**Background**

We sell household appliances online under our own brand. Customers in flats with hard floors and thin rugs want one robot that vacuums and mops in the same pass, then returns to a charging dock. Most returns in this trade come from transit damage, from robots stuck under furniture or on door sills, and from hair wound round brushes.

**Goals**

- Pick up dust and wipe the floor in one pass, at 0.25 m/s or more.
- Hold 450 ml of dust and 270 ml of water.
- Fan suction of 2,200 Pa.
- Run for 90 minutes on a charge, and recharge without help.
- Find its way through several rooms in straight lanes.
- Stop at stairs, and sense furniture by light contact.
- Let the user empty the dust, fill the water, wash the mop and clear hair from the main brush without tools.

**Constraints**

- Pass under furniture that stands 95 mm off the floor, and between chair legs 400 mm apart (soft bristles may bend).
- Cross door sills of 20 mm.
- Robot and dock together weigh under 4 kg.
- The dock runs on 100 to 240 V and takes a detachable cord with an IEC 60320 C7 connector, so that one dock serves every country.
- Household safety to IEC 60335.
- Robot and dock in their carton survive a fall of 80 cm.
- 500,000 sets a year.
- Works cost of 75 US dollars a set, for a shelf price near 200.
- The maker is an appliance firm with its own toolroom, plastics shop and assembly lines. Its suppliers cover sheet metal, castings, machined and formed metal parts, springs, rubber, foam, textiles, extrusions, circuit boards, motors and battery packs.

---

## What the floor and the parcel ask

The mass budget is 3.36 kg for the set, about 3.1 kg of it robot. With 270 ml of water the robot weighs 3.37 × 9.81 = 33 N, or 16.5 N a wheel if the wheels carry everything.

- **Cruising.** I take the drag of mop, brushes and rug as a fifth of the weight, 6.6 N. On wheels of 35 mm radius that is 6.6 × 0.035 / 2 = 0.12 N·m each.
- **Sill.** A wheel of radius 35 at a 20 mm step has a lever of √(35² − 15²) = 31.6 mm. It needs 0.48 N·m dry and 0.52 N·m with a full tank. This is the worst drive case.
- **Energy.** 90 minutes on a pack of 37 Wh allows a mean of 25 W.

## Fitting everything under 95 mm

| Choice | Taken | Rejected | Why it loses |
|---|---|---|---|
| Finding the way | Ceiling camera and gyroscope | Laser turret | About 15 mm more on an 82 mm body makes 97 mm; it also costs more |
| Wheels | Sprung arms | Wheels fixed to the deck | With the belly's front edge on a sill and the tail on the floor, the axle rises (20 − 10) × 170 / 320 = 5 mm, and fixed wheels spin |
| Water | Flat tank under the rear deck | Tall tank, 45 mm high | It takes 6,000 mm² of the bay where the blower stands |
| Tail support | The mop itself | A tail roller | It would carry the load that should press the mop |
| Wheel motors | Brushed, with spur gears | Brushless | They need three-phase drivers, for which the price leaves no room |

The body is a disc 353 mm across, so it can turn on the spot beside a wall. The wheels stand on its centre line, 240 mm apart. From front to rear come caster, battery, roller, bin and blower. The estimated centre of mass lies 7 mm ahead of the axle with the tank empty and 2 mm behind it when full.

## Getting over a sill

The bottom cover's edge is a ramp from 10 to 20.4 mm above the floor, and the bumper starts above it. The nose therefore rides up a 20 mm sill without pushing the bumper in.

Each wheel hangs on an arm that pivots 63 mm ahead of the axle and drops 25 mm. A spring of about 14 N (estimate) pulls the arm's horn, 36 mm above the pivot: 14 × 36 / 63 = 8 N at the floor. That is below the wheel's share of the weight, so the arm normally rests on its stop. At full drop the spring is 14 mm shorter and the push is about half.

The motor lies 18 mm from the pivot, so its lead hardly moves. Three stages give 46/12 × 52/12 × 44/12 = 60.9 to 1. At 5,000 rpm the wheel turns at 82 rpm, or 0.30 m/s. The motor's 2.5 W is 4.8 mN·m; times 60.9, at 73% efficiency, it gives 0.21 N·m. I rate the drive at 0.15, against the 0.12 needed. A current limit sets the peak at 0.5 N·m. The axle runs in two sintered bushes, held both ways by its collar and a step.

## One sealed way for the dust

Air passes roller, throat, bin, filter, duct, blower and foam. The blower comes after the filter, so that it moves clean air. The roller's frame pivots 48 mm ahead of its axis and floats from 1° down to 6° up, about 6 mm in all. A rubber bellows keeps the throat closed over that range.

An 8 W motor turns the roller through 7.1 to 1 at about 1,200 rpm. It gives 9 mN·m × 7.1 × 0.85 = 0.054 N·m against 0.05 rated. The cover unlatches by hand and the roller tilts off its tapered square.

The bin lifts out under the top lid. Ahead of the filter it holds about 164 × 56 × 47 mm = 0.43 litres, and the space beside the filter brings it to about 450 ml.

## Water that lasts one charge

The tank's wet room is 12.8 mm high over about 22,000 mm², or 280 ml. A pump of up to 3 ml/min can move 270 ml in 90 minutes. Its strainer draws from 0.8 mm above the floor, so about 18 ml stays in the tank. Two side buttons free the tank, and the pad peels off hook tape.

## Seeing edges, walls and home

Four cliff sensors look down ahead of the wheels, and a dropped wheel trips a switch that stops all drives. The bumper moves 4 mm and works two switches of the same type, which keeps the price down.

The dock's enclosed converter gives 20 V at 1.2 A. Its beacon board makes the contacts live only when it senses the robot. Each contact presses with about 0.85 N.

## Leads and their plugs

Leads to the rear lie in clips beside the bin's well. Brush, pump and fan leads have plugs of 2.5 mm pitch; those of switches, sensors, camera, pads and speaker have 2 mm. A switch's lead therefore can't enter a brush socket and short the pack's rail. With a 2 mm plug the fan's lead would match the camera's, and a swap would put the pack's 14.4 V on the camera. The fan's four-way plug of 2.5 mm pitch has no twin on the board.

## Pieces and how they are made

At 500,000 sets a year a mould's cost spreads thin, so nearly all bodies are moulded and shaped to need few slides.

| Family | Material | Process | What it asks of the shape |
|---|---|---|---|
| Chassis, shells, bumper, wheel housings, tank, dock foot | ABS | Injection moulding | Mostly 1.7 to 2.5 mm walls; each field of 162 vents runs parallel, for one slide |
| Bin, window band, camera holder | PC | Injection moulding | Draft; a clear grade for the bin, an infrared-clear one for the band |
| Dock tower and cap, round the mains parts | PC V0 | Injection moulding | Draft on all walls |
| Gear arms and cases | PA6-GF30 | Injection moulding | Lead-ins at pressed bores |
| Gears | Acetal against PA6 | Injection moulding | All teeth of a gear in one mould half |
| Tyres, roller blades | TPE | Moulded over ABS | Insert must seal in the tool |
| Throat, exhaust duct, key mat | EPDM, silicone | Pressed | Must strip off the core |
| Seals, foam, mop pad | Foam, fabric | Die cutting | Flat, one thickness |
| Axle | 11SMnPb30 | Turning | Flats milled after |
| Pivot pin, caster stem | C10C | Cold heading | One collar or head |
| Charging pads; dock contacts | DC01; phosphor bronze | Stamping | Strip with simple bends |

Motors, blower, pump, pack, camera, sensors, bearings, converter and screws are bought.

## Building and opening it

Wheel modules, roller module, bin, tank and dock are built on the bench. The chassis takes the sensors, blower and wheel modules, then the roller module, throat, main board and bin. The top follows, held up while its two leads are plugged in, then the bumper. The battery and bottom cover close it from below. Side brush and tank go on last. To change the battery, one brush screw and six cover screws come out.

## Check against the brief

| Target | Verdict |
|---|---|
| Under 95 mm | Met: 82.1 mm at the lid's finger lip |
| Between legs 400 mm apart | Met: 353 mm; bristles reach 12.5 mm past one flank |
| 0.25 m/s | Met: 0.30 m/s at the motor's rated speed; pick-up and wiping in one pass at that speed are to be tested |
| 20 mm sill | Missed with a full tank: the nose clears, but 0.52 N·m may be needed against a 0.5 peak, and grip is uncertain and to be tested: smooth rubber would need a friction of 31.6 / 15 = 2.1, so the tyre's 2.5 mm lugs must hook the edge, or be made deeper. The wheel motors' current limit must rise to give 0.6 N·m, once gears, axle flats and motors are shown to bear it: each motor must then give 0.6 / (60.9 × 0.73) = 13.5 mN·m, against 4.8 rated |
| 450 ml dust, 270 ml water | Met, brimful |
| 2,200 Pa | Met as the blower's rating, which is used on rugs; on bare floor 8 W give about 2,200 × (8/22)^(2/3) = 1,120 Pa. Suction at the roller to be tested |
| 90 minutes | Not shown: the full 35 W gives 64 minutes, and 90 minutes need a mean of 25 W or less. The controller holds the fan to 8 of its 22 W on bare floor, and gives full suction on rugs, which it tells by the roller motor's current. With rugs taken as a tenth of the time, that is 21 + 0.1 × 14 = 22.4 W, or 99 minutes. But the ratings of fan, roller, wheels, side brush and pump alone make 22 + 8 + 5 + 1.5 + 0.5 = 37 W. The loads must be measured, and the pack enlarged if their mean passes 25 W; run time, the telling of rugs and pick-up at the lower suction are to be tested |
| Straight lanes through several rooms | To be tested |
| Stairs | To be tested; nothing looks behind, so the robot may reverse only over floor it has covered |
| Light contact | To be tested |
| Recharging | To be tested: two contacts lift the nose with 2 × 0.85 N × 130 mm = 0.22 N·m, and an empty-tank robot holds down only 3.1 × 9.81 × 7 mm = 0.21 N·m; with a full tank only the mop resists. Softer contact leaves, or weight moved forward, must come first |
| No tools | Met for bin, tank, mop and roller; the side brush has one screw |
| Under 4 kg | Not shown: 3.36 kg is a budget, and the pieces' masses have to be added up |
| 100 to 240 V, C7 cord | Met: the converter is rated for 100 to 240 V, and the C8 inlet takes a C7 |
| IEC 60335, 80 cm fall | To be tested; the carton and its cushions aren't in the model yet, and must be designed before the fall |
| 500,000 a year | The processes suit it, but cycle times, cavities and line capacity have to be worked out |
| 75 dollars | Not costed; camera, brushed motors and shared switches serve it, but a priced parts list is needed before release |

Also open:

- The wheel housing carries the spring's pull for life and may creep by about 0.8 mm (estimate, to be tested).
- The caster must still climb a 6.5 mm step by itself, which belongs in the sill test.
- With the tank off, hard acceleration could lift the nose, so the controller limits it to 0.5 m/s².
- Charging-pad plugs can still be swapped with those of bumper switches, drop switches and speaker, and the keys' plug with a wheel's. Pads and keys need sockets that no other plug fits; until then the docking test must catch a swapped pad.

The model below still lacks the higher wheel torque and the other changes named above. I won't release it until they are in.

design.py (build123d, millimetres) builds the pieces and their assembly, and ends with product, the parts list, where each made piece names the folder of its shop programs. Its other words: bodies: what moves as one, the first standing still; joins: how the copies of a body hold; joints: a tree, each at 0 in the pose drawn; stops: copies that meet at the end of a range; couples: gears, screws, belts and cables; followers: pushed along until they touch; rolls: how it runs on the floor; springs: their two ends; cables: drawn only; order: each copy with the way it comes from, and how far; show: about six seconds of the product at work; along: threaded on before the wire is fixed; bends: pressed aside as the other moves; limbs: a latch, tab or flap that bends as part of its piece; yearly: how many are made in a year; spec: the ratings, loads, sizes and flows of such a product; drives: what moves each axis; tools: tool points with their payload. Part 1 of 5:

FILE: design.py
"""Round robot vacuum and mop with a ceiling camera, and its charging dock. +y is forward, +x the robot's right."""

import functools
import math

from build123d import *


CUT = Mode.SUBTRACT
DRAFT, RIB_DRAFT = 1.0, 0.6
WALL = 2.3
# Thread-forming screws: pilot hole, clearance hole, boss
PILOT_29, CLEAR_29, BOSS_29 = 2.3, 3.2, 6.2
PILOT_22, CLEAR_22, BOSS_22 = 1.7, 2.5, 4.8


def polar(r, angle):
    return r * math.cos(math.radians(angle)), r * math.sin(math.radians(angle))


def bearing(r, angle):
    """The place at r from the middle, so many degrees to the right of straight ahead."""
    return polar(r, 90 - angle)


def facing(angle):
    """Turns what is drawn straight ahead to that bearing."""
    return Rot(0, 0, -angle)


def pairs(*points):
    """Each place on the right, and its twin on the left."""
    return [(side * x, y) for x, y in points for side in (1, -1)]


def either_side(*angles):
    return [side * a for a in angles for side in (1, -1)]


# Body
BODY_R, HEIGHT, SKIN_DRAFT = 176.5, 81.3, 0.75
CREST_Z, GUTTER_Z, GUTTER_R, FLANGE_R, FLANGE_Z = 81.0, 78.6, 168.3, 162, 76.6
LID_R, LID_Z, SEAM_Y, SEAM = 165, 79, 93, 0.6
ROOF_Z, ROOF_TOP = 73.6, 76.3
WAIST_Z = 33  # seam between the top shell and the chassis
GAP_REAR_Y, GAP_FRONT_Y, GAP_SLANT = 7.5, 16.5, 20  # gaps at the bumper's ends, at the lid's edge
VENT_D, VENT_PITCH, VENT_ROW, VENT_COLUMNS, VENT_ROWS = 2.4, 4.2, 3.6, 18, 9
VENT_WAY, VENT_SHIFT, VENT_Z = 135, 23, 54  # bearing of the holes; the field lies so far behind it

# Chassis
DECK_Z, DECK_TOP, DECK_R, DECK_SHIFT = 22, 25, 167.2, -2.5  # the deck lies off centre, to leave the bumper its travel
BELLY_Z, BELLY_R, COVER_R, COVER_RIM_Z, COVER_BOSS_Z = 10, 156, 168, 21.2, 15
RAMP_TOP = 20.4  # the nose rides up a sill of 20 mm
STEP_Y = -44  # the rib between the bottom cover and the tank
FENCE_R, FENCE_Z, FENCE_GAP = 164.1, 58, (62, 72)  # the wall behind the bumper; it is open at the wheel housings
TOWERS, TOWER_Z = pairs((80, 89), (163, -14), (122, -104), (42, -157)), 62
COVER_SCREWS = pairs((55, 118), (99, 48), (99, -32))
BAY_X, BAY_Y, BAY_Z = 67.2, (69.5, 108.5), 32.7  # battery bay
PACK = (133, 37, 19)  # four 18650 cells, two by two, with their protection board
PACK_PAD, LEAD_X = (40, 15, 2), -88  # the foam pad on the pack; how far its lead loops out
PADS, PAD_SIZE, PAD_T, PAD_Z, PAD_FLANGE = pairs((38.5, 130)), 17, 0.4, 6.5, 4.5
PAD_EYE, PAD_EYE_D, PLUG_WAY = (0, 10.7), 1.6, (6.8, 7.9)  # for the lead; a two-way plug passes through such a slot
CLIFFS, CLIFF_R, CLIFF_SIZE, CLIFF_Z, CLIFF_EAR_R = either_side(26, 57), 152, (24, 10), 13, 143.5
OBSTACLE_SENSORS, DOCK_RECEIVERS, WALL_SENSORS = [0, *either_side(17, 40, 55)], either_side(6, 47.5), either_side(75)
SENSOR_Z, SENSOR_NECK = 44, 10
SPEAKER_WAY, SPEAKER_R, SPEAKER_EARS, SPEAKER_Z = 143, 155, 23, 32
ANTENNA, ANTENNA_Y, ANTENNA_Z, RADIO_AT, COAX_AT = (10, 30, 0.2), -52, 60, (-23, 122), (-17, 129)  # it sticks on the well's left wall, 40 mm from any metal

# Bumper
BUMPER_Z, BUMPER_WALL, BUMPER_TRAVEL, BUMPER_SWAY = 24, 2.5, 4, 1.5
BAND_Z, BAND_END, BAND_T = (38, 60), 78, 2.2
BAND_RIBS, SWITCHES = either_side(3.4, 31, 65), either_side(29)
BUMPER_BOSSES, BUMPER_BOSS_R, BUMPER_BOSS_Z = either_side(13, 51, 81.5), 172.4, 32.3
STRIP_Z, STRIP_R, STRIP_SEAT, GUIDES, GUIDE_D = 21.5, 169, 1, pairs((30, 158), (161, 30)), 4
RETURN_X, RETURN_Y, RETURN_D, RETURN_WIRE = 29, (157, 170), 6, 0.4  # return springs
SWITCH_R, SWITCH_Z, SWITCH_HOLES, SWITCH_H, LEVER_ROOT, LEVER_TIP, LEVER_SWING = 161, 27, 6.5, 5.8, (-5, 4.3), (6.4, 9.75), 18

# Lid hinge, keys and camera
HINGE_X, HINGE_Y, HINGE_Z, NECK_W, NECK_R, LID_OPEN = 103, 106, 73, 16, (16, 21.2), 100
HINGE_PIN_L, SPOKE_T, LID_RIB_Y = 26, 5.2, 62
PANEL_SCREWS, PANEL_BOSS_Z = pairs((40, 146), (HINGE_X - 14, 98.2), (HINGE_X + 14, 98.2)), 71
GRIP_RISE, GRIP_REACH, GRIP_R, GRIP_CROWN_R, GRIP_SLOPE = 0.8, 0.6, 110, 140, 4  # the finger lip at the lid's rear edge
DISH, DISH_Y, DISH_DEPTH = (23, 61), 126.5, 0.2
PILL, PILL_Y, KEY_PITCH = (18, 32), 114.6, 15
KEY_BOARD, KEY_BOARD_Z, KEY_SCREWS, KEY_LEAD = (40, 38), 71, pairs((15.5, 108)), (-17.5, 122.6)
MAT_PEGS, MAT_PEG_D = pairs((13, 1)), 2
CAMERA_Y, CAMERA_D = 145, 16.4
CAMERA_EARS, CAMERA_SEAT, HOLDER_Z = 15.5, 1.8, 76

# Wheel modules. Places in a module count from the axle, on the gear arm's inner face: x forward, y up, z outward
WHEEL_R, WHEEL_W, TRACK, RIM_R, LUGS = 35, 22, 240, 29, 20
ARM_X = TRACK / 2 + WHEEL_W / 2 + 1
ARM_DEPTH, ARM_WALL, ARM_DROP = 14.5, 2, 23
SHIFT = 0.35  # profile shift: pinions plus, wheels minus
WHEEL_STAGES = [(0.5, 12, 46), (0.6, 12, 52), (0.8, 12, 44)]  # module, pinion, wheel: 60.9 to 1
TRAIN_ANGLE = 12
WHEEL_CENTRES = [m * (a + b) / 2 for m, a, b in WHEEL_STAGES]
MOTOR_AT, GEAR_1_AT, GEAR_2_AT = (polar(sum(WHEEL_CENTRES[k:]), TRAIN_ANGLE) for k in range(3))
PIVOT_AT, HORN_AT, SHOULDER_AT = (63, -4.5), (62, 31.5), (47, 24.6)
STOP_AT, STOP_D, STOP_L, STOP_LAP, STOP_BRACE = (61.8, 27.2), 4.6, 7, 2.2, 24  # the drop stop's peg; how far its wall reaches below it, and the wall's gussets behind it
WHEEL_WAY = (-37.5, 41.5)  # the tyre's opening in the bottom cover: the wheel swings forward as it drops
ARM_SCREWS = [(-19, 14), (46, -8.4), (64, 15)]
MOTOR_370 = (24.4, 30.8, 17)  # diameter, length, distance of its M3 holes
AXLE_CHAMFER, CLIP_GROOVE = 0.4, (4, 0.75)  # DIN 6799, size 4: diameter and width
AXLE_D, AXLE_FLAT, AXLE_TIP_D, AXLE_ENDS, AXLE_JOURNAL, AXLE_STEP, CLIP_Z = 6, 5.2, 4, (-22.8, 15.3), (-6.3, 2.3), 10.2, -20.85
AXLE_COLLAR_D, AXLE_COLLAR, INNER_BUSH = 7.6, (1.2, AXLE_JOURNAL[1]), (-5, 1)
PIVOT_D, PIVOT_ENDS, PIVOT_KNURL, PIVOT_COLLAR_D, PIVOT_COLLAR = 5, (-38.3, 21.7), (-35.8, -29.6), 7, (17.7, 18.7)
HOUSING_X, HOUSING_Y, HOUSING_Z, MOTOR_BAY = (105, 153), (-40, 73), 73.3, (94.4, 31, 63)
HOUSING_SCREWS, HOUSING_FEET, FOOT_W, GUSSET_H = [(100.5, -14), (158, 8), (104, 78)], (-90, 90, 0), 10.4, 14  # each foot points to its bearing
FINGER_X, FINGER_TIP, FINGER_Z = (53.3, 56.3), -19.5, -15  # it works the drop switch
DROP_SWITCH_AT, DROP_SWITCH_Z, DROP_LEAD_AT = (113, 69), 20.5, (113, 79)  # under the deck
SPRING_X, SPRING_Y, SPRING_D, SPRING_WIRE = ARM_X + 12.75, (-31, 59), 7, 0.9

# Caster
CASTER_Y, CASTER_TRAIL, CASTER_R, CASTER_W, CUP_R, CUP_TOP, STEM_D, STEM_TOP = 134, 7, 11, 19, 21, 30, 4, 40
STEM_HEAD_Z, STEM_KNURL, STEM_GROOVE, STEM_GROOVE_D, STEM_TIP = CUP_TOP - 6, (CUP_TOP - 5, CUP_TOP - 1), (STEM_TOP, STEM_TOP + 1.7), 3.2, 0.6
CASTER_SENSOR, CASTER_PIN_HOLE, FORK_SCREW, FORK_T = (-9, 123), 2.98, (14, CASTER_Y), 1.6

# Roller module. Places in it count from the roller's axis
ROLLER_Y, ROLLER_R, ROLLER_X, ROLLER_TWIST, BLADE_T, SLEEVE_T = 26, 19, (-69, 83.5), 70, 2.2, 0.8
TUNNEL_R, TUNNEL_X, SKIRT_Z, FLOAT_Y = 20.5, (-75.5, 88.5), -12.5, 48
SAG, FLOAT = -1, 6  # the frame rides on the floor, and follows it so many degrees down and up
ROLLER_STAGES = [(0.8, 14, 46), (0.8, 12, 26)]  # 7.1 to 1
ROLLER_TRAIN = 130  # in the gear case: x rearward, y up, z to the left
ROLLER_CENTRES = [m * (a + b) / 2 for m, a, b in ROLLER_STAGES]
ROLLER_MOTOR_AT, IDLER_AT = (polar(sum(ROLLER_CENTRES[k:]), ROLLER_TRAIN) for k in range(2))
CASE_DEPTH, CASE_EARS, CASE_BOSS = 11.7, [(14, 22), (-28, -5)], polar(sum(ROLLER_CENTRES) + 11, ROLLER_TRAIN)
MOTOR_385 = (27.7, 38, 16)  # diameter, length, distance of its M2.5 holes
LATCH_X, LUG_X, DRIVE_SQUARE = 45, 68, 5.4
MR128, DRIVE_BEARINGS, DRIVE_BOSS_Z, DOWEL_D = (8, 12, 3.5), (-5, -1.5), -6, 5.4  # the drive gear's two bearings: bore, outside, width; their places
LIP_Y, LIP_T, LIP_TAB, LIP_BARB, LIP_TABS = -18, 1, 8, 0.7, [sum(ROLLER_X) / 2 + 19.5 * (k - 3.5) for k in range(8)]

# Air path. The frame's outlet, the well's front and the bin's front are parallel slopes, so far from the roller's axis
SLOPE, FACET, WELL_OUT, WELL_IN, BIN_FRONT = 28, 22.5, 30.5, 33, 34.3
THROAT = (4, 22, 36, 40)  # from and to along the slope; half widths at the bottom and at the top
THROAT_WALL, THROAT_FOLD, WELL_WINDOW, THROAT_FLANGE = 1.3, 5.5, 6.5, 9.5  # how far the bore lies inside that window, and the others outside it
THROAT_BARB = (FACET - 3.15, FACET - 2.05)
WELL_X, WELL_Y, WELL_Z, ROLLER_BAY_Y = 91.5, -72.3, 73.4, 67
BIN_X, BIN_Y, BIN_Z, BIN_WALL, BIN_MAGNET = 84.5, -70, 74, 2.2, (79, -48)
BIN_SENSOR, BIN_GUIDE_Y, BIN_RISE = (98.5, -56), -45, 200
BIN_HINGE, BIN_LUGS, BIN_KNUCKLES, BIN_PIN_L, BIN_OPEN = (-89.1, 75.4), ((-63, -57), (1, 7)), ((-68, -63.3), (7.3, 12)), 11, 270  # x and z of the lid's axis
BIN_CATCH_Y, BIN_CATCH_W, KEEPER_X, KEEPER_Z, BIN_BARB = -24, 14, 88.6, 60, 0.8
FLAP_W, FLAP_ALONG, FLAP_ROOT, FLAP_T = 84, (3, 29), 23, 0.5
TROUGH_X, TROUGH_Z, TROUGH_CLIPS = 99, 52, (8, -32, -72)  # the way of the leads to the rear
FILTER, OUTLET_X, OUTLET_Z = (112, 11, 44), 51, (33, 66)
FAN_AT, FAN_WAY, FAN_Z, SCROLL_R, SCROLL_H, NOZZLE = (-22, -124), 205, 43, 33, 22, (40, -25, 22)  # nozzle: reach, offset, width
FAN_EARS = [polar(39.5, a) for a in (10, 95, 200)]
DUCT_Z, DUCT_SCREWS = 40, [(-52, -100), (8, -130)]

# Side brush
BRUSH_AT, BRUSH_MOTOR_AT, BRUSH_EARS, BRUSH_NECK = (113, 101), (96, 107), [(103, 88), (85, 122)], 10
BRUSH_R, BRUSH_ARM_R, BRUSH_Z, BRUSH_ARMS, BRUSH_DROOP = 76, 30, 4.2, (105, 225, 345), 9  # the bristles reach 12.5 mm past the flank

# Water tank
TANK_R, TANK_Y, TANK_Z, TANK_WALL, TANK_DRAFT = 172, -44.05, (3.5, 18), 1.7, 8
WET_X, WET_Y, PUMP_BAY = 110, -53, (-24, 24, -60.4)
RAIL_X, RAIL_Y = 114, (-92, -52)
BUTTON_WAY, BUTTON, BUTTON_R, BUTTON_TRAVEL, CATCH_R = 112, (24, 9.3), (162.3, 172.3), 3.5, (158, 162)
BUTTON_SPRING, BUTTON_SPRING_D, BUTTON_WIRE = (CATCH_R[0] - 3.5, BUTTON_R[1] - 1.6), 5, 0.5
FILLER_AT, FILLER_D, VENT_AT, NOZZLES, CONTACT_AT = (-60, -130), 14, (60, -130), pairs((55, -49.2)), (138, -50.5)
CONTACT_PITCH = 4  # of the tank's three pads: 5 V, the pump's return, and the one that tells that the tank is in

# Main board
BOARD_X, BOARD_Y, BOARD_Z, BOARD_T = 72, (72, 146), 47, 1.6
BOARD_SCREWS, SHIELD_Z = pairs((52, 89), (55, 118)), 60
CORNER_AT, CORNER_TURN, CORNER_PITCH = (54.9, 133), -38, 8.6  # the row of sockets along each cut corner
SOCKETS = {  # place, turn, ways
    "right wheel": (67, 82, 90, 6), "side brush": (67, 99, 90, 2), "right drop": (67, 111, 90, 2), "right far cliff": (67, 119, 90, 3),
    "left wheel": (-67, 82, 90, 6), "battery": (-67, 101, 90, 5), "left drop": (-67, 111, 90, 2), "left far cliff": (-67, 119, 90, 3),
    "roller": (-22, 77, 0, 2), "bin": (10, 77, 0, 3), "tank": (21, 77, 0, 3), "speaker": (31, 77, 0, 2), "fan": (42, 77, 0, 4),
    "left sensors": (-30.5, 140.5, 180, 8), "keys": (-13, 140.5, 0, 6), "camera": (0.5, 140.5, 0, 4), "caster": (11.5, 140.5, 0, 3), "right sensors": (27.5, 140.5, 0, 9),
    **{f"{hand} {name}": (side * (CORNER_AT[0] + x), CORNER_AT[1] + y, side * CORNER_TURN, ways) for side, hand in ((1, "right"), (-1, "left"))
       for k, (name, ways) in enumerate((("pad", 2), ("near cliff", 3), ("bumper", 2)), -1) for x, y in [polar(k * CORNER_PITCH, CORNER_TURN)]}}
# JST series: pitch, length beyond the end pins, depth, height bare and with the plug
JST = {"PH": (2, 3.9, 4.5, 6, 8), "XH": (2.5, 4.9, 5.75, 7, 9.8)}
# Brushes, pump and fan have a series of their own, so that no lead of a switch, sensor, pad, the camera or the speaker fits their sockets
SERIES = dict.fromkeys(SOCKETS, "PH") | dict.fromkeys(("side brush", "roller", "tank", "fan"), "XH")

# Dock. Places in it count from the middle of the tower, and from the underside of the plate
DOCK_AT, DOCK_W, DOCK_L, DOCK_H, DOCK_CAP, DOCK_CORNER = (92.5, 202), 135, 150, 97.4, (130, 50), 12
FOOT_T, POD_Z, PLINTH_Z, CAP_T, LANE_W = 1.5, 5, 11, 3.5, 44
BASE_T, RUBBER_FOOT, RUBBER_FEET = 1, (12, 0.5), pairs((53, 0), (53, -110))
FUNNEL, FUNNEL_Z = [(35, -121), (15, -86), (15, -64)], 3.5  # the right one of two ribs that lead the caster in
LEAF_W, LEAF_T, LEAF_Z, LEAF_TOP, LEAF_SCREW_Y, LEAF_SLOPE, TOE_SLOPE, LEAF_TAIL = 7, 0.4, 3, 9.3, -42, 65, 35, -13
LEAF_Y = -(DOCK_CAP[1] / 2 + BODY_R - PADS[0][1])
TOWER_SCREWS, CONVERTER_SCREWS, BEACON_SCREWS, BEACON_Z, INLET_Z = pairs((54, 0)), pairs((40, 7)), pairs((28, -15)), 50, 30
BEACON, BEACON_FEED = (88, 40), (31, 2)  # its board, and where the converter's leads come up
LAMPS, LAMP_Y, LAMP_Z, LAMP_LEGS = [(-18, -30), (-4, 0), (4, 0), (18, 30)], 14, 3.2, 2.54  # x and turn of each infrared lamp
HOOD_X, HOOD_Y, HOOD_H, HOOD_WALL, HOOD_SLIT = 24, (-20, 18.4), 8, 1.4, (LAMPS[2][0], 11)


# Features that the mouldings share. Each adds to, or cuts from, the part that is being built.

def pull(sketch, amount, draft=DRAFT, mode=Mode.ADD):
    """Extrudes a sketch so that it narrows by the draft on its way."""
    solids = []
    for face in sketch.faces():
        way = face.normal_at() * math.copysign(1, amount)
        solid = Solid.extrude(face, way * abs(amount))
        sides = [f for f in solid.faces() if abs(f.normal_at().dot(way)) < 0.5]
        solids.append(solid.draft(sides, Plane(face.center(), z_dir=way), draft) if draft else solid)
    if mode != Mode.PRIVATE:
        add(solids, mode=mode)
    return Part(solids)


def block(x, y, z, draft=RIB_DRAFT, r=0, mode=Mode.ADD, twin=False, at=(Location(),)):
    """A block over the ranges x and y, pulled from z[0] to z[1]. twin: also at -x. at: the places of its copies."""
    middle, size = (sum(x) / 2, sum(y) / 2), (abs(x[1] - x[0]), abs(y[1] - y[0]))
    with BuildSketch(Plane.XY.offset(z[0])) as plan:
        with Locations(*at):
            with Locations(*(pairs(middle) if twin else [middle])):
                RectangleRounded(*size, r) if r else Rectangle(*size)
    return pull(plan.sketch, z[1] - z[0], draft, mode)


def pegs(points, d, z, draft=RIB_DRAFT, mode=Mode.ADD):
    with BuildSketch(Plane.XY.offset(z[0])) as plan:
        with Locations(*points):
            Circle(d / 2)
    return pull(plan.sketch, z[1] - z[0], draft, mode)


def holes(points, d, z, draft=0):
    pegs(points, d, z, draft, CUT)


def pilots(points, d, z):
    """Cored holes for thread-forming screws, from their mouth at z[0] to z[1]."""
    holes(points, d + 0.05, z, 0.55)


def lead_ins(points, d, z, depth):
    """Chamfers the mouths of bores at the height z; the depth counts into the bore."""
    holes(points, d + 2 * abs(depth), (z, z + 1.5 * depth), 45)


def outline(points, r=0, plane=Plane.XY):
    """A sketch of one polygon, with round corners if r is given."""
    if sum(a[0] * b[1] - a[1] * b[0] for a, b in zip(points, [*points[1:], points[0]])) < 0:
        points = points[::-1]
    with BuildSketch(plane) as plan:
        Polygon(*points, align=None)
        if r:
            fillet(plan.vertices(), r)
    return plan.sketch


def prism(points, z, draft=RIB_DRAFT, r=0, mode=Mode.ADD):
    return pull(outline(points, r, Plane.XY.offset(z[0])), z[1] - z[0], draft, mode)


def rib(profile, x, thickness, z):
    """A rib along y with a side view of points (y, z); it thins on its way from z[0] to z[1]."""
    blank = extrude(outline(profile, plane=Plane.YZ.offset(x)), thickness, both=True, mode=Mode.PRIVATE)
    add(blank & block(spread(x, thickness), (-BODY_R, BODY_R), z, mode=Mode.PRIVATE))


def turned(profile, mode=Mode.ADD, between=None):
    """Revolves a section, or its points (r, z), about z: all round, or between two bearings."""
    section = profile if isinstance(profile, Sketch) else outline(profile, plane=Plane.XZ)
    start, end = between or (-180, 180)
    return revolve(section.rotate(Axis.Z, 90 - end).faces(), Axis.Z, end - start, mode=mode)


def belt(circles, z=0):
    """A sketch of the outline that a belt takes round circles (place, radius), given anticlockwise."""
    spans = []
    for (a, ra), (b, rb) in zip(circles, circles[1:] + circles[:1]):
        run = Vector(*b) - Vector(*a)
        out = math.degrees(math.atan2(run.Y, run.X) - math.acos((ra - rb) / run.length))
        spans.append((out, Vector(*a) + Vector(*polar(ra, out)), Vector(*b) + Vector(*polar(rb, out))))
    with BuildSketch(Plane.XY.offset(z)) as plan:
        with BuildLine():
            for (centre, r), before, after in zip(circles, spans[-1:] + spans, spans):
                CenterArc(centre, r, before[0], (after[0] - before[0]) % 360)
                Line(after[1], after[2])
        make_face()
    return plan.sketch


def teeth(module, count, shift, z):
    """Involute spur teeth of 20 degrees from z[0] to z[1], with a tooth on +x and 0.15 modules of backlash in a pair."""
    pitch, pressure = module * count / 2, math.radians(20)
    base, tip, root = pitch * math.cos(pressure), pitch + module * (1 + shift), pitch - module * (1.25 - shift)
    involute = lambda angle: math.tan(angle) - angle
    half = lambda r: math.degrees((math.pi / 2 + 2 * shift * math.tan(pressure) - 0.075) / count + involute(pressure) - involute(math.acos(min(base / r, 1))))
    start, step = max(base, root), 360 / count
    flank = (start, (start + tip) / 2, tip)
    with BuildSketch(Plane.XY.offset(z[0])) as plan:
        with BuildLine():
            edges = []
            for a in (k * step for k in range(count)):
                for side in (-1, 1):
                    edges.append(Edge.make_three_point_arc(*(polar(r, a + side * half(r)) for r in flank)))
                    if start > root:
                        edges.append(Edge.make_line(polar(root, a + side * half(root)), polar(start, a + side * half(start))))
                edges.append(Edge.make_line(polar(tip, a - half(tip)), polar(tip, a + half(tip))))
                edges.append(Edge.make_line(polar(root, a + half(root)), polar(root, a + step - half(root))))
            add(edges)
        make_face()
    extrude(plan.sketch, z[1] - z[0], dir=(0, 0, 1))


def mesh_turns(stages, way):
    """How far each shaft of a straight gear train is turned, so that its teeth mesh. way: from the motor to the output."""
    turns = [way]
    for _, pinion, wheel in stages:
        turns.append(way + 180 + 180 / wheel - (turns[-1] - way) * pinion / wheel)
    return turns


def d_hole(d, across, z, draft=0):
    """A bore with a flat on +y."""
    with BuildSketch(Plane.XY.offset(z[0])) as plan:
        Circle(d / 2)
        with Locations((0, across - d / 2)):
            Rectangle(d, d, align=(Align.CENTER, Align.MIN), mode=CUT)
    pull(plan.sketch, z[1] - z[0], draft, CUT)


def rods(starts, way, d, length, draft=0, mode=Mode.ADD):
    """Round rods or holes that lie along another direction than z."""
    with BuildSketch(*(Plane(start, z_dir=way) for start in starts)) as ends:
        Circle(d / 2)
    return pull(ends.sketch, length, draft, mode)


def bent_strip(line, width, thickness, radius):
    """A strip of sheet along a line of points (y, z), with its bends to the inside radius."""
    with BuildLine(Plane.YZ.offset(-width / 2)) as middle:
        FilletPolyline(*line, radius=radius + thickness / 2)
    with BuildSketch(Plane(middle.line @ 0, (1, 0, 0), middle.line % 0)) as section:
        Rectangle(width, thickness, align=(Align.MIN, Align.CENTER))
    sweep(section.sketch, middle.line)


def skin_r(z):
    return BODY_R - (z - STRIP_Z) * math.tan(math.radians(SKIN_DRAFT))


def rim_section(z0, wall):
    """The side wall with its crest, gutter and the flange that passes under the lid."""
    under = CREST_Z - 2.2
    shoulder, crest, groove = (skin_r(CREST_Z), CREST_Z), (GUTTER_R + 3, CREST_Z), (skin_r(under) - wall, under)
    with BuildSketch(Plane.XZ) as section:
        Polygon((skin_r(z0), z0), shoulder, crest, (GUTTER_R, GUTTER_Z), (FLANGE_R, GUTTER_Z), (FLANGE_R, FLANGE_Z + 0.3), (GUTTER_R + 0.5, FLANGE_Z),
                (GUTTER_R + 3.3, under), groove, (skin_r(z0) - wall, z0), align=None)
        for corner, r in ((shoulder, 3.4), (crest, 2), (groove, 1.2)):
            fillet(section.vertices().sort_by_distance((*corner, 0))[0], r)
    return section.sketch


def beyond_gap(y, side, z):
    """Cuts off what lies ahead of (side 1) or behind (side -1) the slanted ends of the bumper's gaps."""
    end = lambda x: (x, y - (x - LID_R) * math.tan(math.radians(GAP_SLANT)))
    flare = (BODY_R + 4, end(BODY_R + 4)[1] - side * 4)
    right = [end(150), end(BODY_R - 1.8), flare, (flare[0], side * 200)]
    prism(right + [(-x, y) for x, y in right[::-1]], z, -RIB_DRAFT, mode=CUT)


def slope_plane(distance, axis=(0, ROLLER_Y, ROLLER_R)):
    """A plane of the air path's slope, so far from the roller's axis: x across, y up the slope."""
    return Plane(axis, (1, 0, 0), (0, *polar(1, 180 - SLOPE))).offset(distance)


def throat_corners(inset):
    """The right corners of a window in the air path, the lower one first."""
    low, high, narrow, wide = THROAT
    return [(narrow + (wide - narrow) * (along - low) / (high - low) - inset, along) for along in (low + inset, high - inset)]


def throat_window(plane, inset=0, r=0):
    right = throat_corners(inset)
    return outline(right + [(-x, y) for x, y in right[::-1]], r, plane)


def behind_slope(solid, distance, keep=Keep.TOP):
    return solid.split(slope_plane(distance), keep)


def segment(r, front, corner, z):
    """A sketch of the part of a disc that lies behind y = front."""
    with BuildSketch(Plane.XY.offset(z)) as plan:
        with Locations(Rot(0, 0, 90)):
            Circle(r)
        with Locations((0, front)):
            Rectangle(3 * r, 2 * r, align=(Align.CENTER, Align.MIN), mode=CUT)
        fillet(plan.vertices().group_by(Axis.Y)[-1], corner)
    return plan.sketch


def stadium(size, y, z):
    with BuildSketch(Plane.XY.offset(z)) as plan:
        with Locations((0, y)):
            SlotOverall(size[1], size[0], rotation=90)
    return plan.sketch


def spread(middle, width):
    return middle - width / 2, middle + width / 2


def placed(place, points):
    return [tuple((place * Pos(*p)).position)[:2] for p in points]


FAN_PLACE = Pos(*FAN_AT, FAN_Z) * Rot(0, 0, FAN_WAY)
FAN_SCREWS = placed(FAN_PLACE, FAN_EARS)
SPEAKER_SCREWS = placed(facing(SPEAKER_WAY), pairs((SPEAKER_EARS, SPEAKER_R)))
PAD_LEADS = [(x, y + PAD_EYE[1] - 0.4) for x, y in PADS]
CONTACT_SCREWS = placed(Pos(*CONTACT_AT), pairs((11, 0)))
CLIFF_SCREWS = [bearing(CLIFF_EAR_R, a) for a in CLIFFS]
STRIP_SCREWS = [bearing(BUMPER_BOSS_R, a) for a in BUMPER_BOSSES]
SWITCH_SCREWS = [p for a in SWITCHES for p in placed(facing(a), pairs((SWITCH_HOLES / 2, SWITCH_R)))]
DROP_SCREWS = pairs(*((x, DROP_SWITCH_AT[1]) for x in spread(DROP_SWITCH_AT[0], SWITCH_HOLES)))
BUTTONS = [facing(a) for a in either_side(BUTTON_WAY)]
PIVOT_Y, PIVOT_Z = PIVOT_AT[0], WHEEL_R + PIVOT_AT[1]
CRADLE_Y = ROLLER_Y + FLOAT_Y

# Body

def make_chassis():
    """The deck that carries every module, with the bin's well, the battery bay and the wall behind the bumper."""
    through = (DECK_Z, DECK_TOP)
    with BuildPart() as chassis:
        # Rear rim, with the lip that centres the top shell
        heel, bilge = (skin_r(WAIST_Z) - 0.5, DECK_Z), (172.3, DECK_TOP)
        with BuildSketch(Plane.XZ, mode=Mode.PRIVATE) as rim:
            Polygon((160, DECK_Z), heel, (skin_r(WAIST_Z), WAIST_Z), (173.85, WAIST_Z), (173.75, WAIST_Z + 2.5), (172.5, WAIST_Z + 2.5), bilge, (160, DECK_TOP), align=None)
            for corner, r in ((heel, 5), (bilge, 2)):
                fillet(rim.vertices().sort_by_distance((*corner, 0))[0], r)
        turned(rim.sketch, between=(80, 280))
        beyond_gap(GAP_REAR_Y, 1, (DECK_Z, WAIST_Z + 5))
        pegs([(0, DECK_SHIFT)], 2 * DECK_R, through, 0)

        # The wall behind the bumper, with notches for the sensors and switches
        with BuildPart():
            turned([(FENCE_R - 1.2, DECK_TOP), (FENCE_R + 1.2, DECK_TOP), (FENCE_R + 0.85, FENCE_Z), (FENCE_R - 0.85, FENCE_Z)], between=(-100, 100))
            fence_gaps((DECK_TOP, FENCE_Z))
            notch = (FENCE_R - 4, FENCE_R + 4)
            block(spread(0, SENSOR_NECK + 0.3), notch, (SENSOR_Z, FENCE_Z), -RIB_DRAFT, mode=CUT, at=[facing(a) for a in OBSTACLE_SENSORS + DOCK_RECEIVERS + WALL_SENSORS])
            block(spread(0, 13.6), notch, (DECK_TOP, FENCE_Z), -RIB_DRAFT, mode=CUT, at=[facing(a) for a in SWITCHES])
            block(spread(RETURN_X, RETURN_D + 2), (RETURN_Y[0], 170), (DECK_TOP, FENCE_Z), -RIB_DRAFT, mode=CUT, twin=True)
        block(spread(0, 12), (SWITCH_R - 2.4, SWITCH_R + 2.4), (DECK_TOP, SWITCH_Z), 0, r=1, at=[facing(a) for a in SWITCHES])
        pilots(SWITCH_SCREWS, 1.5, (SWITCH_Z, DECK_Z))
        # Pockets for the tabs of the bumper's strip, each with a guide peg
        for (x, y), reach in zip(guide_tabs(), (3.4, 2.2)):
            with BuildPart():
                block((x[0] - reach, x[1] + reach), (y[0] - BUMPER_TRAVEL - 2, y[1] + 2), (DECK_TOP, DECK_TOP + 2), 0, twin=True)
                pegs([(0, DECK_SHIFT)], 2 * DECK_R, (DECK_TOP, DECK_TOP + 2), 0, Mode.INTERSECT)
            block((x[0] - BUMPER_SWAY - 0.3, x[1] + BUMPER_SWAY + 0.3), (y[0] - BUMPER_TRAVEL - 0.3, y[1] + 0.3), (DECK_Z, BUMPER_Z + 0.3), 0, mode=CUT, twin=True)
        pegs(GUIDES, GUIDE_D, (BUMPER_Z + 0.3, STRIP_Z), 0)
        # Seats of the return springs
        block(spread(RETURN_X, RETURN_D + 1), (RETURN_Y[0] - 2.2, RETURN_Y[0] + 0.06), (DECK_TOP, BUMPER_BOSS_Z + 4), twin=True)
        block(spread(RETURN_X, 1.6), (RETURN_Y[0] - 7, RETURN_Y[0] - 1), (DECK_TOP, BUMPER_BOSS_Z + 2), twin=True)
        block((RETURN_X + 3.3, RETURN_X + 5), (RETURN_Y[0] - 2, RETURN_Y[0] + 4), (DECK_TOP, BUMPER_BOSS_Z + 3), twin=True)
        block((RETURN_X - 5, RETURN_X - 3.3), (RETURN_Y[0] - 2, RETURN_Y[0] + 6), (DECK_TOP, BUMPER_BOSS_Z + 3), twin=True)
        block(spread(RETURN_X, 2), (RETURN_Y[0] - 1, RETURN_Y[0] + 5), (DECK_TOP, BUMPER_BOSS_Z - RETURN_D / 2 - 0.1), 0, twin=True)

        # The bin's well: sloping front with the throat's window, grille in the rear wall; the roller's bay lies under the slope
        block(spread(0, 2 * WELL_X + 5.6), (WELL_Y - 2.7, 24), (DECK_TOP, WELL_Z))
        add(behind_slope(block(spread(0, 2 * WELL_X), (WELL_Y, 30), (DECK_TOP, WELL_Z + 1), -RIB_DRAFT, mode=Mode.PRIVATE), WELL_IN), mode=CUT)
        add(behind_slope(block(spread(0, 2 * WELL_X + 1), (-20, ROLLER_BAY_Y), (DECK_Z, WELL_Z + 1), mode=Mode.PRIVATE), WELL_OUT, Keep.BOTTOM), mode=CUT)
        extrude(throat_window(slope_plane(WELL_OUT - 1), -WELL_WINDOW), WELL_IN - WELL_OUT + 2, mode=CUT)
        slot = (2 * OUTLET_X + 2) / 8
        block(spread(0, slot - 2), (WELL_Y - 4, WELL_Y + 1), (OUTLET_Z[0], WELL_Z), -RIB_DRAFT, mode=CUT, at=[Pos((k - 3.5) * slot, 0) for k in range(8)])
        block(spread(0, 2 * OUTLET_X + 10), (WELL_Y - 4, WELL_Y + 1), (OUTLET_Z[1] + 1, WELL_Z), -RIB_DRAFT, mode=CUT)

        for side in (1, -1):
            block((BIN_X - 0.3, WELL_X + 1), (BIN_GUIDE_Y + side * 1.5, BIN_GUIDE_Y + side * 4), (DECK_TOP, WELL_Z), twin=True)

        # Clips for the leads beside the well, the rear bay's inner wall with its buttresses, and the roller bay's side walls
        for y in TROUGH_CLIPS:
            block((WELL_X + 1.5, TROUGH_X + 4.8), spread(y, 2.2), (DECK_TOP, TROUGH_Z + 15), twin=True)
            block(spread(TROUGH_X, 3.2), spread(y, 4), (TROUGH_Z, TROUGH_Z + 15), -RIB_DRAFT, mode=CUT, twin=True)
        for arc in ((101, 122), (159, 201), (238, 259)):
            turned([(167.6, DECK_TOP), (170, DECK_TOP), (169.5, ROOF_Z - 3.5), (168.1, ROOF_Z - 3.5)], between=arc)
        block(spread(0, 2.2), (156, 168.5), (DECK_TOP, ROOF_Z - 14), at=[facing(a) for a in either_side(112, 120, 174)])
        block((WELL_X + 0.6, MOTOR_BAY[0] - 0.3), (-5, PIVOT_Y - 8), (DECK_TOP, 45), twin=True)
        for y in (-97, -140):
            block((22, 100 + (y + 97) * 0.9), spread(y, 2), (DECK_TOP, DECK_TOP + 14))

        # Battery bay and caster well, both open below
        around = (spread(0, 2 * BAY_X + 4.6), (BAY_Y[0] - 2.2, BAY_Y[1] + 2.3))
        floor = BELLY_Z + WALL + 0.2
        caster = [(0, CASTER_Y)]
        for z in ((DECK_TOP, BAY_Z + 2.4), (DECK_Z, floor)):
            block(*around, z, r=3)
        for z in ((DECK_TOP, CUP_TOP + 2.8), (DECK_Z, COVER_BOSS_Z + 0.5)):
            pegs(caster, 2 * CUP_R + 7, z)
        pegs(caster, 8.5, (CUP_TOP + 2.8, STEM_TOP))
        block(spread(0, 2 * BAY_X), BAY_Y, (floor, BAY_Z), r=1, mode=CUT)
        holes(caster, 2 * CUP_R + 2.6, (floor, CUP_TOP + 0.2), RIB_DRAFT)
        holes(caster, STEM_D + 0.2, (CUP_TOP, STEM_TOP))
        lead_ins(caster, STEM_D + 0.2, CUP_TOP + 0.2, 0.6)
        # The pack's plug is reached through the bay's roof
        block((-BAY_X - 5, -56), (93, BAY_Y[1] - 1), (BAY_Z - 1, BAY_Z + 3), 0, mode=CUT)
        block((LEAD_X - 4, -BAY_X + 1), (96, BAY_Y[1] - 2), (floor, BAY_Z + 3), mode=CUT)

        # Posts of the charging pads, each with a slot for its plug
        at_pads = [Pos(*p) for p in PADS]
        shoulder, length = BELLY_Z + WALL + PAD_T, PAD_SIZE + 2 * PAD_FLANGE + 1.5
        block(spread(0, PAD_SIZE), spread(0, length), (DECK_Z, shoulder), r=2, at=at_pads)
        block(spread(0, PAD_SIZE - 0.4), spread(0, PAD_SIZE - 1.8), (shoulder, PAD_Z + PAD_T), DRAFT, at=at_pads)
        block(spread(0, PAD_SIZE - 4), spread(0, length - 3.6), (DECK_TOP, shoulder + 2), mode=CUT, at=at_pads)
        block(spread(0, PAD_SIZE - 4.6), spread(0, PAD_SIZE - 5.8), (shoulder + 2, PAD_Z + PAD_T + 2), DRAFT, mode=CUT, at=at_pads)
        block(spread(0, PLUG_WAY[0]), (length / 2 - 1.8 - PLUG_WAY[1], length / 2 - 1.8), (shoulder + 2, PAD_Z), mode=CUT, at=at_pads)

        # Under the deck: the step, flank skirts, cradles of the roller frame, the tank's rails and catches
        block(spread(0, 316), (STEP_Y, STEP_Y + 2), (DECK_Z, BELLY_Z + 5))
        block(spread(0, 292), (STEP_Y + 0.1, STEP_Y + 1.9), (BELLY_Z + 5, BELLY_Z))
        block(spread(0, 8), (STEP_Y + 0.1, STEP_Y + 4.5), (DECK_Z, PAD_Z + PAD_T))
        for flank in ((89.5, 105), (-105, -89.5)):
            turned([(COVER_R - 2, DECK_Z), (COVER_R, DECK_Z), (COVER_R, COVER_RIM_Z), (COVER_R - 2, COVER_RIM_Z)], between=flank)
        for x, front in ((WELL_X + 0.6, 70), (HOUSING_X[0] + 0.1, 38)):
            block((x, x + 1.6), (STEP_Y + 1, front), (DECK_Z, floor), twin=True)
        for side in (1, -1):
            block((75.7, 82), (CRADLE_Y + side * 2.65, CRADLE_Y + side * 5), (DECK_Z, ROLLER_R - 3), twin=True)
        block((75.8, 81.9), spread(CRADLE_Y, 6), (DECK_Z, ROLLER_R + 2.65), 0, twin=True)
        block((RAIL_X - 0.2, RAIL_X + 2), RAIL_Y, (DECK_Z, TANK_Z[1] - 2.6), twin=True)
        block((RAIL_X + 1, RAIL_X + 6), (RAIL_Y[0] + 1, RAIL_Y[1] - 1), (TANK_Z[1] - 0.3, TANK_Z[1] - 2.6), 0, twin=True)
        block((RAIL_X + 1.8, RAIL_X + 7), (RAIL_Y[0] - 1, RAIL_Y[1] + 1), (TANK_Z[1] - 0.3, DECK_TOP), -RIB_DRAFT, mode=CUT, twin=True)
        for side, place in zip((1, -1), BUTTONS):
            prism(placed(place, [(side * 2.2, CATCH_R[1] - 1.5), (side * 2.2, CATCH_R[1] + 8), (side * 16, CATCH_R[1] + 8)]), (DECK_Z, DECK_Z - 2), 0)

        # Wheel openings, with the pads under the arms' pivot pins
        wheel = [(HOUSING_X[0] + 2.2, HOUSING_Y[0] + 2.2), (HOUSING_X[1] - 2.2, HOUSING_Y[0] + 2.2), (HOUSING_X[1] - 2.2, 65), (ARM_X - 1, 65), (ARM_X - 1, 39), (HOUSING_X[0] + 2.2, 39)]
        for side in (1, -1):
            prism([(side * x, y) for x, y in wheel], through, 0, r=2, mode=CUT)
        for x in (MOTOR_BAY[0], HOUSING_X[1] - 2):
            block((x, x + 2), spread(PIVOT_Y, 4.8), (DECK_TOP, PIVOT_Z - 2.6), twin=True)
        # Seats of the drop switches, with slots for the arms' fingers and for the plugs
        block((ARM_X + FINGER_Z - 1.5, ARM_X + 2), (FINGER_X[0] - 1.5, 65), through, 0, mode=CUT, twin=True)
        block(spread(DROP_SWITCH_AT[0], 12), spread(DROP_SWITCH_AT[1], 4.8), (DECK_Z, DROP_SWITCH_Z), 0, r=1, twin=True)
        pilots(DROP_SCREWS, 1.5, (DROP_SWITCH_Z, DECK_TOP))
        block(spread(DROP_LEAD_AT[0], 5.4), spread(DROP_LEAD_AT[1], PLUG_WAY[0]), through, 0, r=0.5, mode=CUT, twin=True)
        holes([BRUSH_MOTOR_AT], 25.2, through)
        block(spread(0, 11), spread(CLIFF_R, 5.2), through, 0, r=1, mode=CUT, at=[facing(a) for a in CLIFFS])
        block(spread(CONTACT_AT[0], 14.6), spread(CONTACT_AT[1], 6.6), through, 0, mode=CUT)

        # Towers: the top shell's screws go in from below
        pegs(TOWERS, 12.6, (DECK_TOP, TOWER_Z))
        holes(TOWERS, 8.4, (COVER_RIM_Z, TOWER_Z - 2.5), RIB_DRAFT)
        holes(TOWERS, CLEAR_29, (TOWER_Z - 3, TOWER_Z))

        # Screw bosses: places, boss, pilot, from the deck to, the pilot's end
        for points, boss, pilot, top, end in (
                (BOARD_SCREWS[:2], BOSS_29, PILOT_29, BOARD_Z, BAY_Z + 2.4), (BOARD_SCREWS[2:], BOSS_29, PILOT_29, BOARD_Z, BOARD_Z - 13),
                (FAN_SCREWS, BOSS_29, PILOT_29, FAN_Z, FAN_Z - 13), (SPEAKER_SCREWS, BOSS_22, PILOT_22, SPEAKER_Z, DECK_TOP),
                (CONTACT_SCREWS, BOSS_22, PILOT_22, DECK_TOP + 3, DECK_Z), ([BIN_SENSOR], BOSS_22, PILOT_22, DECK_TOP + 6, DECK_TOP - 0.5),
                ([CASTER_SENSOR], BOSS_22, PILOT_22, CUP_TOP + 8, CUP_TOP + 1.8), ([FORK_SCREW], BOSS_22, PILOT_22, STEM_TOP, CUP_TOP + 2.5)):
            pegs(points, boss + 0.4, (max(end, DECK_TOP) if points[0] in (BOARD_SCREWS[0], CASTER_SENSOR, FORK_SCREW) else DECK_TOP, top))
            pilots(points, pilot, (top, end))
        pegs(CLIFF_SCREWS + BRUSH_EARS, BOSS_22, (DECK_TOP, DECK_TOP + 4.5))
        pilots(CLIFF_SCREWS + BRUSH_EARS, PILOT_22, (DECK_Z, DECK_TOP + 3.3))
        pegs(COVER_SCREWS, BOSS_29 + 0.4, (DECK_Z, COVER_BOSS_Z))
        pilots(COVER_SCREWS, PILOT_29, (COVER_BOSS_Z, DECK_TOP - 1.2))
        for points, boss, pilot, bottom in ((pairs(*HOUSING_SCREWS), BOSS_29, PILOT_29, DECK_Z - 4), (DUCT_SCREWS, BOSS_22, PILOT_22, DECK_Z - 1.8)):
            pegs(points, boss, (DECK_Z, bottom))
            pilots(points, pilot, (DECK_TOP, bottom))
    return chassis.part


def guide_tabs():
    """The x and y ranges of the strip's tabs on the right: at the nose, and at the flank."""
    half, rim = GUIDE_D / 2 + BUMPER_SWAY + 2, GUIDE_D / 2 + 2.2
    (nose_x, nose_y), (flank_x, flank_y) = GUIDES[::2]
    return [(spread(nose_x, 2 * half), (nose_y - rim, STRIP_R)), ((flank_x - half, STRIP_R - 1), (flank_y - rim, flank_y + BUMPER_TRAVEL + rim))]


def fence_gaps(z):
    """Opens the wall behind the bumper at the wheel housings, and ends it behind the bumper's gaps."""
    for side in (1, -1):
        prism([bearing(r, side * a) for r, a in ((150, FENCE_GAP[0]), (175, FENCE_GAP[0]), (175, FENCE_GAP[1]), (150, FENCE_GAP[1]))], z, -RIB_DRAFT, mode=CUT)
    block((-180, 180), (-60, -6), z, -RIB_DRAFT, mode=CUT)


def rim_notches():
    """The heads of the bumper's front screws pass over the bottom cover's rim."""
    return block(spread(0, 14), (COVER_R - 6, COVER_R + 2), (RAMP_TOP - 0.2, COVER_RIM_Z), -RIB_DRAFT, mode=Mode.PRIVATE, at=[facing(a) for a in BUMPER_BOSSES[:4]])


def make_bottom_cover():
    """Closes the battery bay and the front of the deck; its edge is the ramp that lifts the nose over a sill."""
    floor, through = BELLY_Z + WALL, (BELLY_Z - 1, COVER_RIM_Z + 1)
    with BuildPart() as cover:
        turned([(0, BELLY_Z), (BELLY_R, BELLY_Z), (COVER_R, RAMP_TOP), (COVER_R, COVER_RIM_Z), (COVER_R - 2.6, COVER_RIM_Z), (BELLY_R - 0.8, floor), (0, floor)])
        block((-180, 180), (-180, STEP_Y + 2.2), through, 0, mode=CUT)
        block(spread(0, 9), (STEP_Y, STEP_Y + 5), through, 0, mode=CUT)
        # Openings: roller, wheels, caster, pads, cliff sensors, side brush
        with BuildSketch(Plane.XY.offset(through[0])):
            with Locations((0, 27.5)):
                RectangleRounded(2 * WELL_X + 1, 63, 3)
            with Locations(*pairs((LUG_X, -3.5))):
                Rectangle(8, 5, mode=CUT)
            with Locations(*pairs((TRACK / 2, sum(WHEEL_WAY) / 2))):
                RectangleRounded(WHEEL_W + 4, WHEEL_WAY[1] - WHEEL_WAY[0], 3)
            with Locations(*pairs((ARM_X + 8.5, 17.5))):
                RectangleRounded(21, 97, 4)
            with Locations((0, CASTER_Y)):
                Circle(CUP_R + 1.3)
            with Locations(*PADS):
                Rectangle(PAD_SIZE + 0.4, PAD_SIZE + 1)
            with Locations(*(facing(a) * Pos(0, CLIFF_R) for a in CLIFFS)):
                RectangleRounded(CLIFF_SIZE[0] + 0.8, CLIFF_SIZE[1] + 0.8, 2)
            with Locations(BRUSH_AT):
                Circle(BRUSH_NECK / 2 + 0.5)
        extrude(amount=through[1] - through[0], mode=CUT)
        add(rim_notches(), mode=CUT)
        # Posts that close the roller frame's cradles, stiffening ribs and sunk screw seats
        block((76, 81.7), spread(CRADLE_Y, 4.4), (floor, ROLLER_R - 2.65), twin=True)
        for y in (-36, -26, -16):
            block(spread(0, 180), spread(y, 1.6), (floor, floor + 7))
        for x in (15, 45, 75):
            block(spread(x, 1.6), (-40, -12), (floor, floor + 6), twin=True)
        # Skids lift the charging pads over a sill, and leave the caster a step of 6.5 mm to climb
        for side in (1, -1):
            root = PADS[0][1] + side * (PAD_SIZE / 2 + 0.8)
            skid = [(root, BELLY_Z + 0.5), (root + side * 0.1, PAD_Z), (root + side, PAD_Z), (root + side * 10, BELLY_Z), (root + side * 10, BELLY_Z + 0.5)]
            for x, _ in pairs(*((x, 0) for x in spread(PADS[0][0], 12))):
                rib(skid, x, 1.6, (BELLY_Z + 0.5, PAD_Z))
        pegs(COVER_SCREWS, 10.4, (floor, COVER_BOSS_Z))
        holes(COVER_SCREWS, 6.4, (BELLY_Z, COVER_BOSS_Z - 2))
        holes(COVER_SCREWS, CLEAR_29, through)
    return cover.part


def vent_plane(side):
    way = Vector(*bearing(1, side * VENT_WAY))
    return Plane((0, 0, VENT_Z), z_dir=way, x_dir=bearing(1, side * (VENT_WAY + 90)))


def vents():
    """The fan blows through the left field of holes, and the speaker sounds through the right."""
    holes = []
    for row in range(VENT_ROWS):
        for k in range(VENT_COLUMNS):
            x, y = VENT_SHIFT + (k - VENT_COLUMNS / 2 + 0.25 + row % 2 / 2) * VENT_PITCH, (row - VENT_ROWS // 2) * VENT_ROW
            depth = math.sqrt(skin_r(VENT_Z) ** 2 - x ** 2)
            holes += [vent_plane(side).location * Pos(x, y, depth - 1) * Cylinder(VENT_D / 2, 6, mode=Mode.PRIVATE) for side in (1, -1)]
    return holes


def make_top_shell():
    """Rear wall with its vents, and the roof under the lid with the bin's opening."""
    roof = (ROOF_Z, ROOF_TOP)
    with BuildPart() as shell:
        turned(rim_section(WAIST_Z, WALL), between=(80, 280))
        turned([(FLANGE_R, ROOF_Z), (LID_R + 0.2, ROOF_Z), (LID_R + 0.2, FLANGE_Z + 1), (FLANGE_R, FLANGE_Z + 1)], between=(80, 280))
        beyond_gap(GAP_REAR_Y, 1, (WAIST_Z, HEIGHT))
        pegs([(0, 0)], 2 * LID_R, roof, 0)
        with BuildPart():
            turned([(FENCE_R - 0.9, ROOF_Z), (FENCE_R + 0.9, ROOF_Z), (FENCE_R + 0.7, FENCE_Z + 0.1), (FENCE_R - 0.7, FENCE_Z + 0.1)], between=(-100, 100))
            fence_gaps((ROOF_Z, FENCE_Z))
        # Ribs, bosses, the hinge's cradles and sunk seats for the front panel
        for y, x in ((-92, (45, 128)), (-140, (22, 80)), (30, (-70, 70)), (62, (-30, 30)), (80, (-70, 70))):
            block(x, spread(y, 1.4), (ROOF_Z, ROOF_Z - 3), 0)
        for x in (20, 40, 60):
            block(spread(x, 1.4), (30, 80), (ROOF_Z, ROOF_Z - 2.5), 0, twin=True)
        pegs(TOWERS, BOSS_29 + 0.4, (ROOF_Z, TOWER_Z))
        pilots(TOWERS, PILOT_29, (TOWER_Z, ROOF_Z))
        pegs(PANEL_SCREWS, 10, (ROOF_Z, PANEL_BOSS_Z - 2))
        for arc in ((93.4, 96.4), (-96.4, -93.4)):
            turned([(LID_R - 1, ROOF_Z), (GUTTER_R - 1, ROOF_Z), (GUTTER_R - 1, FLANGE_Z + 1), (LID_R - 1, FLANGE_Z + 1)], between=arc)
        holes(PANEL_SCREWS, BOSS_22 + 1, (ROOF_TOP, PANEL_BOSS_Z), DRAFT)
        holes(PANEL_SCREWS, CLEAR_22, (PANEL_BOSS_Z - 2, PANEL_BOSS_Z))
        block(spread(HINGE_X, HINGE_PIN_L + 4.4), spread(HINGE_Y, 7.4), (ROOF_Z, HINGE_Z - 3.6), twin=True)
        block(spread(HINGE_X, HINGE_PIN_L + 0.8), spread(HINGE_Y, 3.2), (HINGE_Z - 1.55, ROOF_TOP), -RIB_DRAFT, mode=CUT, twin=True)
        block(spread(HINGE_X, NECK_W + 1), (LID_RIB_Y - 1, HINGE_Y + 8), (HINGE_Z - 4, ROOF_TOP), -RIB_DRAFT, mode=CUT, twin=True)
        block(spread(0, 2 * WELL_X + 1), (WELL_Y - 0.5, 19.5), roof, 0, r=3, mode=CUT)
        block(spread(0, KEY_BOARD[0] + 4), (SEAM_Y + 0.5, CAMERA_Y + 13), roof, 0, r=4, mode=CUT)
        add(vents(), mode=CUT)
    return shell.part


def top_disc(r=LID_R, top=HEIGHT):
    with BuildSketch(Plane.XZ) as section:
        Polygon((0, LID_Z), (r, LID_Z), (r, top), (0, top), align=None)
        fillet(section.vertices().sort_by_distance((r, top, 0))[0], 0.9)
    turned(section.sketch)


def finger_lip():
    """The lid's rear edge swells up and out, and blends into the flat top."""
    rear = -LID_R - GRIP_REACH
    crown = Plane((0, rear, HEIGHT + GRIP_RISE), (1, 0, 0), (0, *polar(1, -GRIP_SLOPE))).location
    with BuildPart() as disc:
        top_disc(GRIP_R, HEIGHT + GRIP_RISE + 0.1)
    with BuildPart() as lip:
        add(Pos(0, rear + GRIP_R) * disc.part)
        with Locations(crown * Pos(0, GRIP_CROWN_R)):
            Cylinder(GRIP_CROWN_R, 40, mode=Mode.INTERSECT)
    return lip.part


def make_lid():
    edge = SEAM_Y - SEAM / 2
    with BuildPart() as lid:
        top_disc()
        add(finger_lip())
        extrude(outline([(edge, HEIGHT + 1), (edge, HEIGHT - 0.6), (edge - 1.2, LID_Z), (200, LID_Z), (200, HEIGHT + 1)], plane=Plane.YZ), 200, both=True, mode=CUT)
        # Ribs, and the pads on which it rests
        turned([(154, LID_Z), (155.3, LID_Z), (155.2, ROOF_TOP + 0.3), (154.1, ROOF_TOP + 0.3)], between=(58, 302))
        for y, half in ((75, 135), (35, 150.7), (-85, 129.3)):
            block(spread(0, 2 * half), spread(y, 1.3), (LID_Z, ROOF_TOP + 0.3), 0)
        pegs([bearing(150, a) for a in either_side(95, 160)], 3, (LID_Z, ROOF_TOP), 0)
        # Swan necks lift the lid's edge over the front panel and stop on it past the upright, where 11 N at the lid's edge tip the robot over
        with BuildSketch() as neck:
            Circle(NECK_R[1])
            Circle(NECK_R[0], mode=CUT)
            Polygon((0, 0), polar(40, 153), (-40, -40), polar(40, 180 + LID_OPEN), align=None, mode=Mode.INTERSECT)
            Rectangle(NECK_R[1] + 1, SPOKE_T, 180 + LID_OPEN, align=(Align.MIN, Align.CENTER))
            Circle(NECK_R[1], mode=Mode.INTERSECT)
            Circle(3.6)
            Polygon((-NECK_R[1] - 0.05, 0), (-NECK_R[0] - 2, 0), (-NECK_R[0] - 2, 8), (-NECK_R[1] - 0.2, 8), align=None)
            with Locations((0, LID_Z + 0.5 - HINGE_Z)):
                Rectangle(50, 20, align=(Align.CENTER, Align.MIN), mode=CUT)
        necks = pull(Plane.YZ.offset(HINGE_X - NECK_W / 2) * Pos(HINGE_Y, HINGE_Z) * neck.sketch, NECK_W, DRAFT, Mode.PRIVATE)
        necks &= block((HINGE_X - NECK_W / 2, HINGE_X + NECK_W / 2), (80, 120), (LID_Z + 0.5, 50), mode=Mode.PRIVATE)
        add([necks, necks.mirror(Plane.YZ)])
        root, deep, shallow = HINGE_Y - NECK_R[1] + 1, ROOF_Z + 0.2, ROOF_TOP + 0.4
        for x, _ in pairs(*((HINGE_X + dx, 0) for dx in (-6, 0, 6))):
            rib([(root, LID_Z + 0.3), (root, deep), (root - 6, deep), (LID_RIB_Y, shallow), (35, shallow), (35, LID_Z + 0.3)], x, 1.6, (LID_Z + 0.3, deep))
        rods([(x - NECK_W, HINGE_Y, HINGE_Z) for x in (HINGE_X, -HINGE_X)], (1, 0, 0), 2.98, 2 * NECK_W, mode=CUT)
    return lid.part


def make_front_panel():
    with BuildPart() as panel:
        top_disc()
        block((-180, 180), (-180, SEAM_Y + SEAM / 2), (LID_Z, HEIGHT), 0, mode=CUT)
        pull(stadium(DISH, DISH_Y, HEIGHT), -DISH_DEPTH, 75, CUT)
        pull(stadium(PILL, PILL_Y, LID_Z), WALL, 0, CUT)
        holes([(0, CAMERA_Y)], CAMERA_D + 0.2, (LID_Z, HEIGHT))
        # Bosses, the pads that close the hinge's cradles, the lid's stops and spacing ribs
        for y in (96.4, 100):
            block(spread(HINGE_X, 26), spread(y, 1.4), (LID_Z, ROOF_TOP + 0.1), 0, twin=True)
        for points, boss, bottom in ((PANEL_SCREWS, BOSS_22, PANEL_BOSS_Z), (KEY_SCREWS, 6, KEY_BOARD_Z + BOARD_T), (pairs((CAMERA_EARS, CAMERA_Y)), BOSS_22, HOLDER_Z - CAMERA_SEAT)):
            pegs(points, boss, (LID_Z, bottom))
            pilots(points, PILOT_22, (bottom, LID_Z + 0.8))
        for side in (1, -1):
            block((HINGE_X + side * (NECK_W / 2 + 1), HINGE_X + side * (HINGE_PIN_L / 2 - 0.5)), spread(HINGE_Y, 2.6), (LID_Z, HINGE_Z + 1.55), twin=True)
        block(spread(HINGE_X, NECK_W - 1), spread(HINGE_Y - 10, 2), (LID_Z, HINGE_Z + SPOKE_T / 2 - 0.1), twin=True)
        block((26, HINGE_X - 15), spread(SEAM_Y + 4.5, 1.3), (LID_Z, ROOF_TOP), 0, twin=True)
        for arc in ((20, 40), (-40, -20)):
            turned([(154, LID_Z), (155.3, LID_Z), (155.2, ROOF_TOP), (154.1, ROOF_TOP)], between=arc)
    return panel.part


def band_section(inner, outer, margin=0):
    """The window band's section, between two depths under the skin; its edges flare outward."""
    low, high, flare = BAND_Z[0] + margin, BAND_Z[1] - margin, lambda depth: (BUMPER_WALL - depth) * 0.06
    return [(skin_r(low) - inner, low - flare(inner)), (skin_r(low) - outer, low - flare(outer)),
            (skin_r(high) - outer, high + flare(outer)), (skin_r(high) - inner, high + flare(inner))]


def band_solid(inner, outer, margin=0):
    band = turned(band_section(inner, outer, margin), Mode.PRIVATE, (-BAND_END - 3, BAND_END + 3))
    return band & block((-200, 200), (bearing(BODY_R, BAND_END)[1] + margin, 200), (BAND_Z[0] - 1, BAND_Z[1] + 1), mode=Mode.PRIVATE)
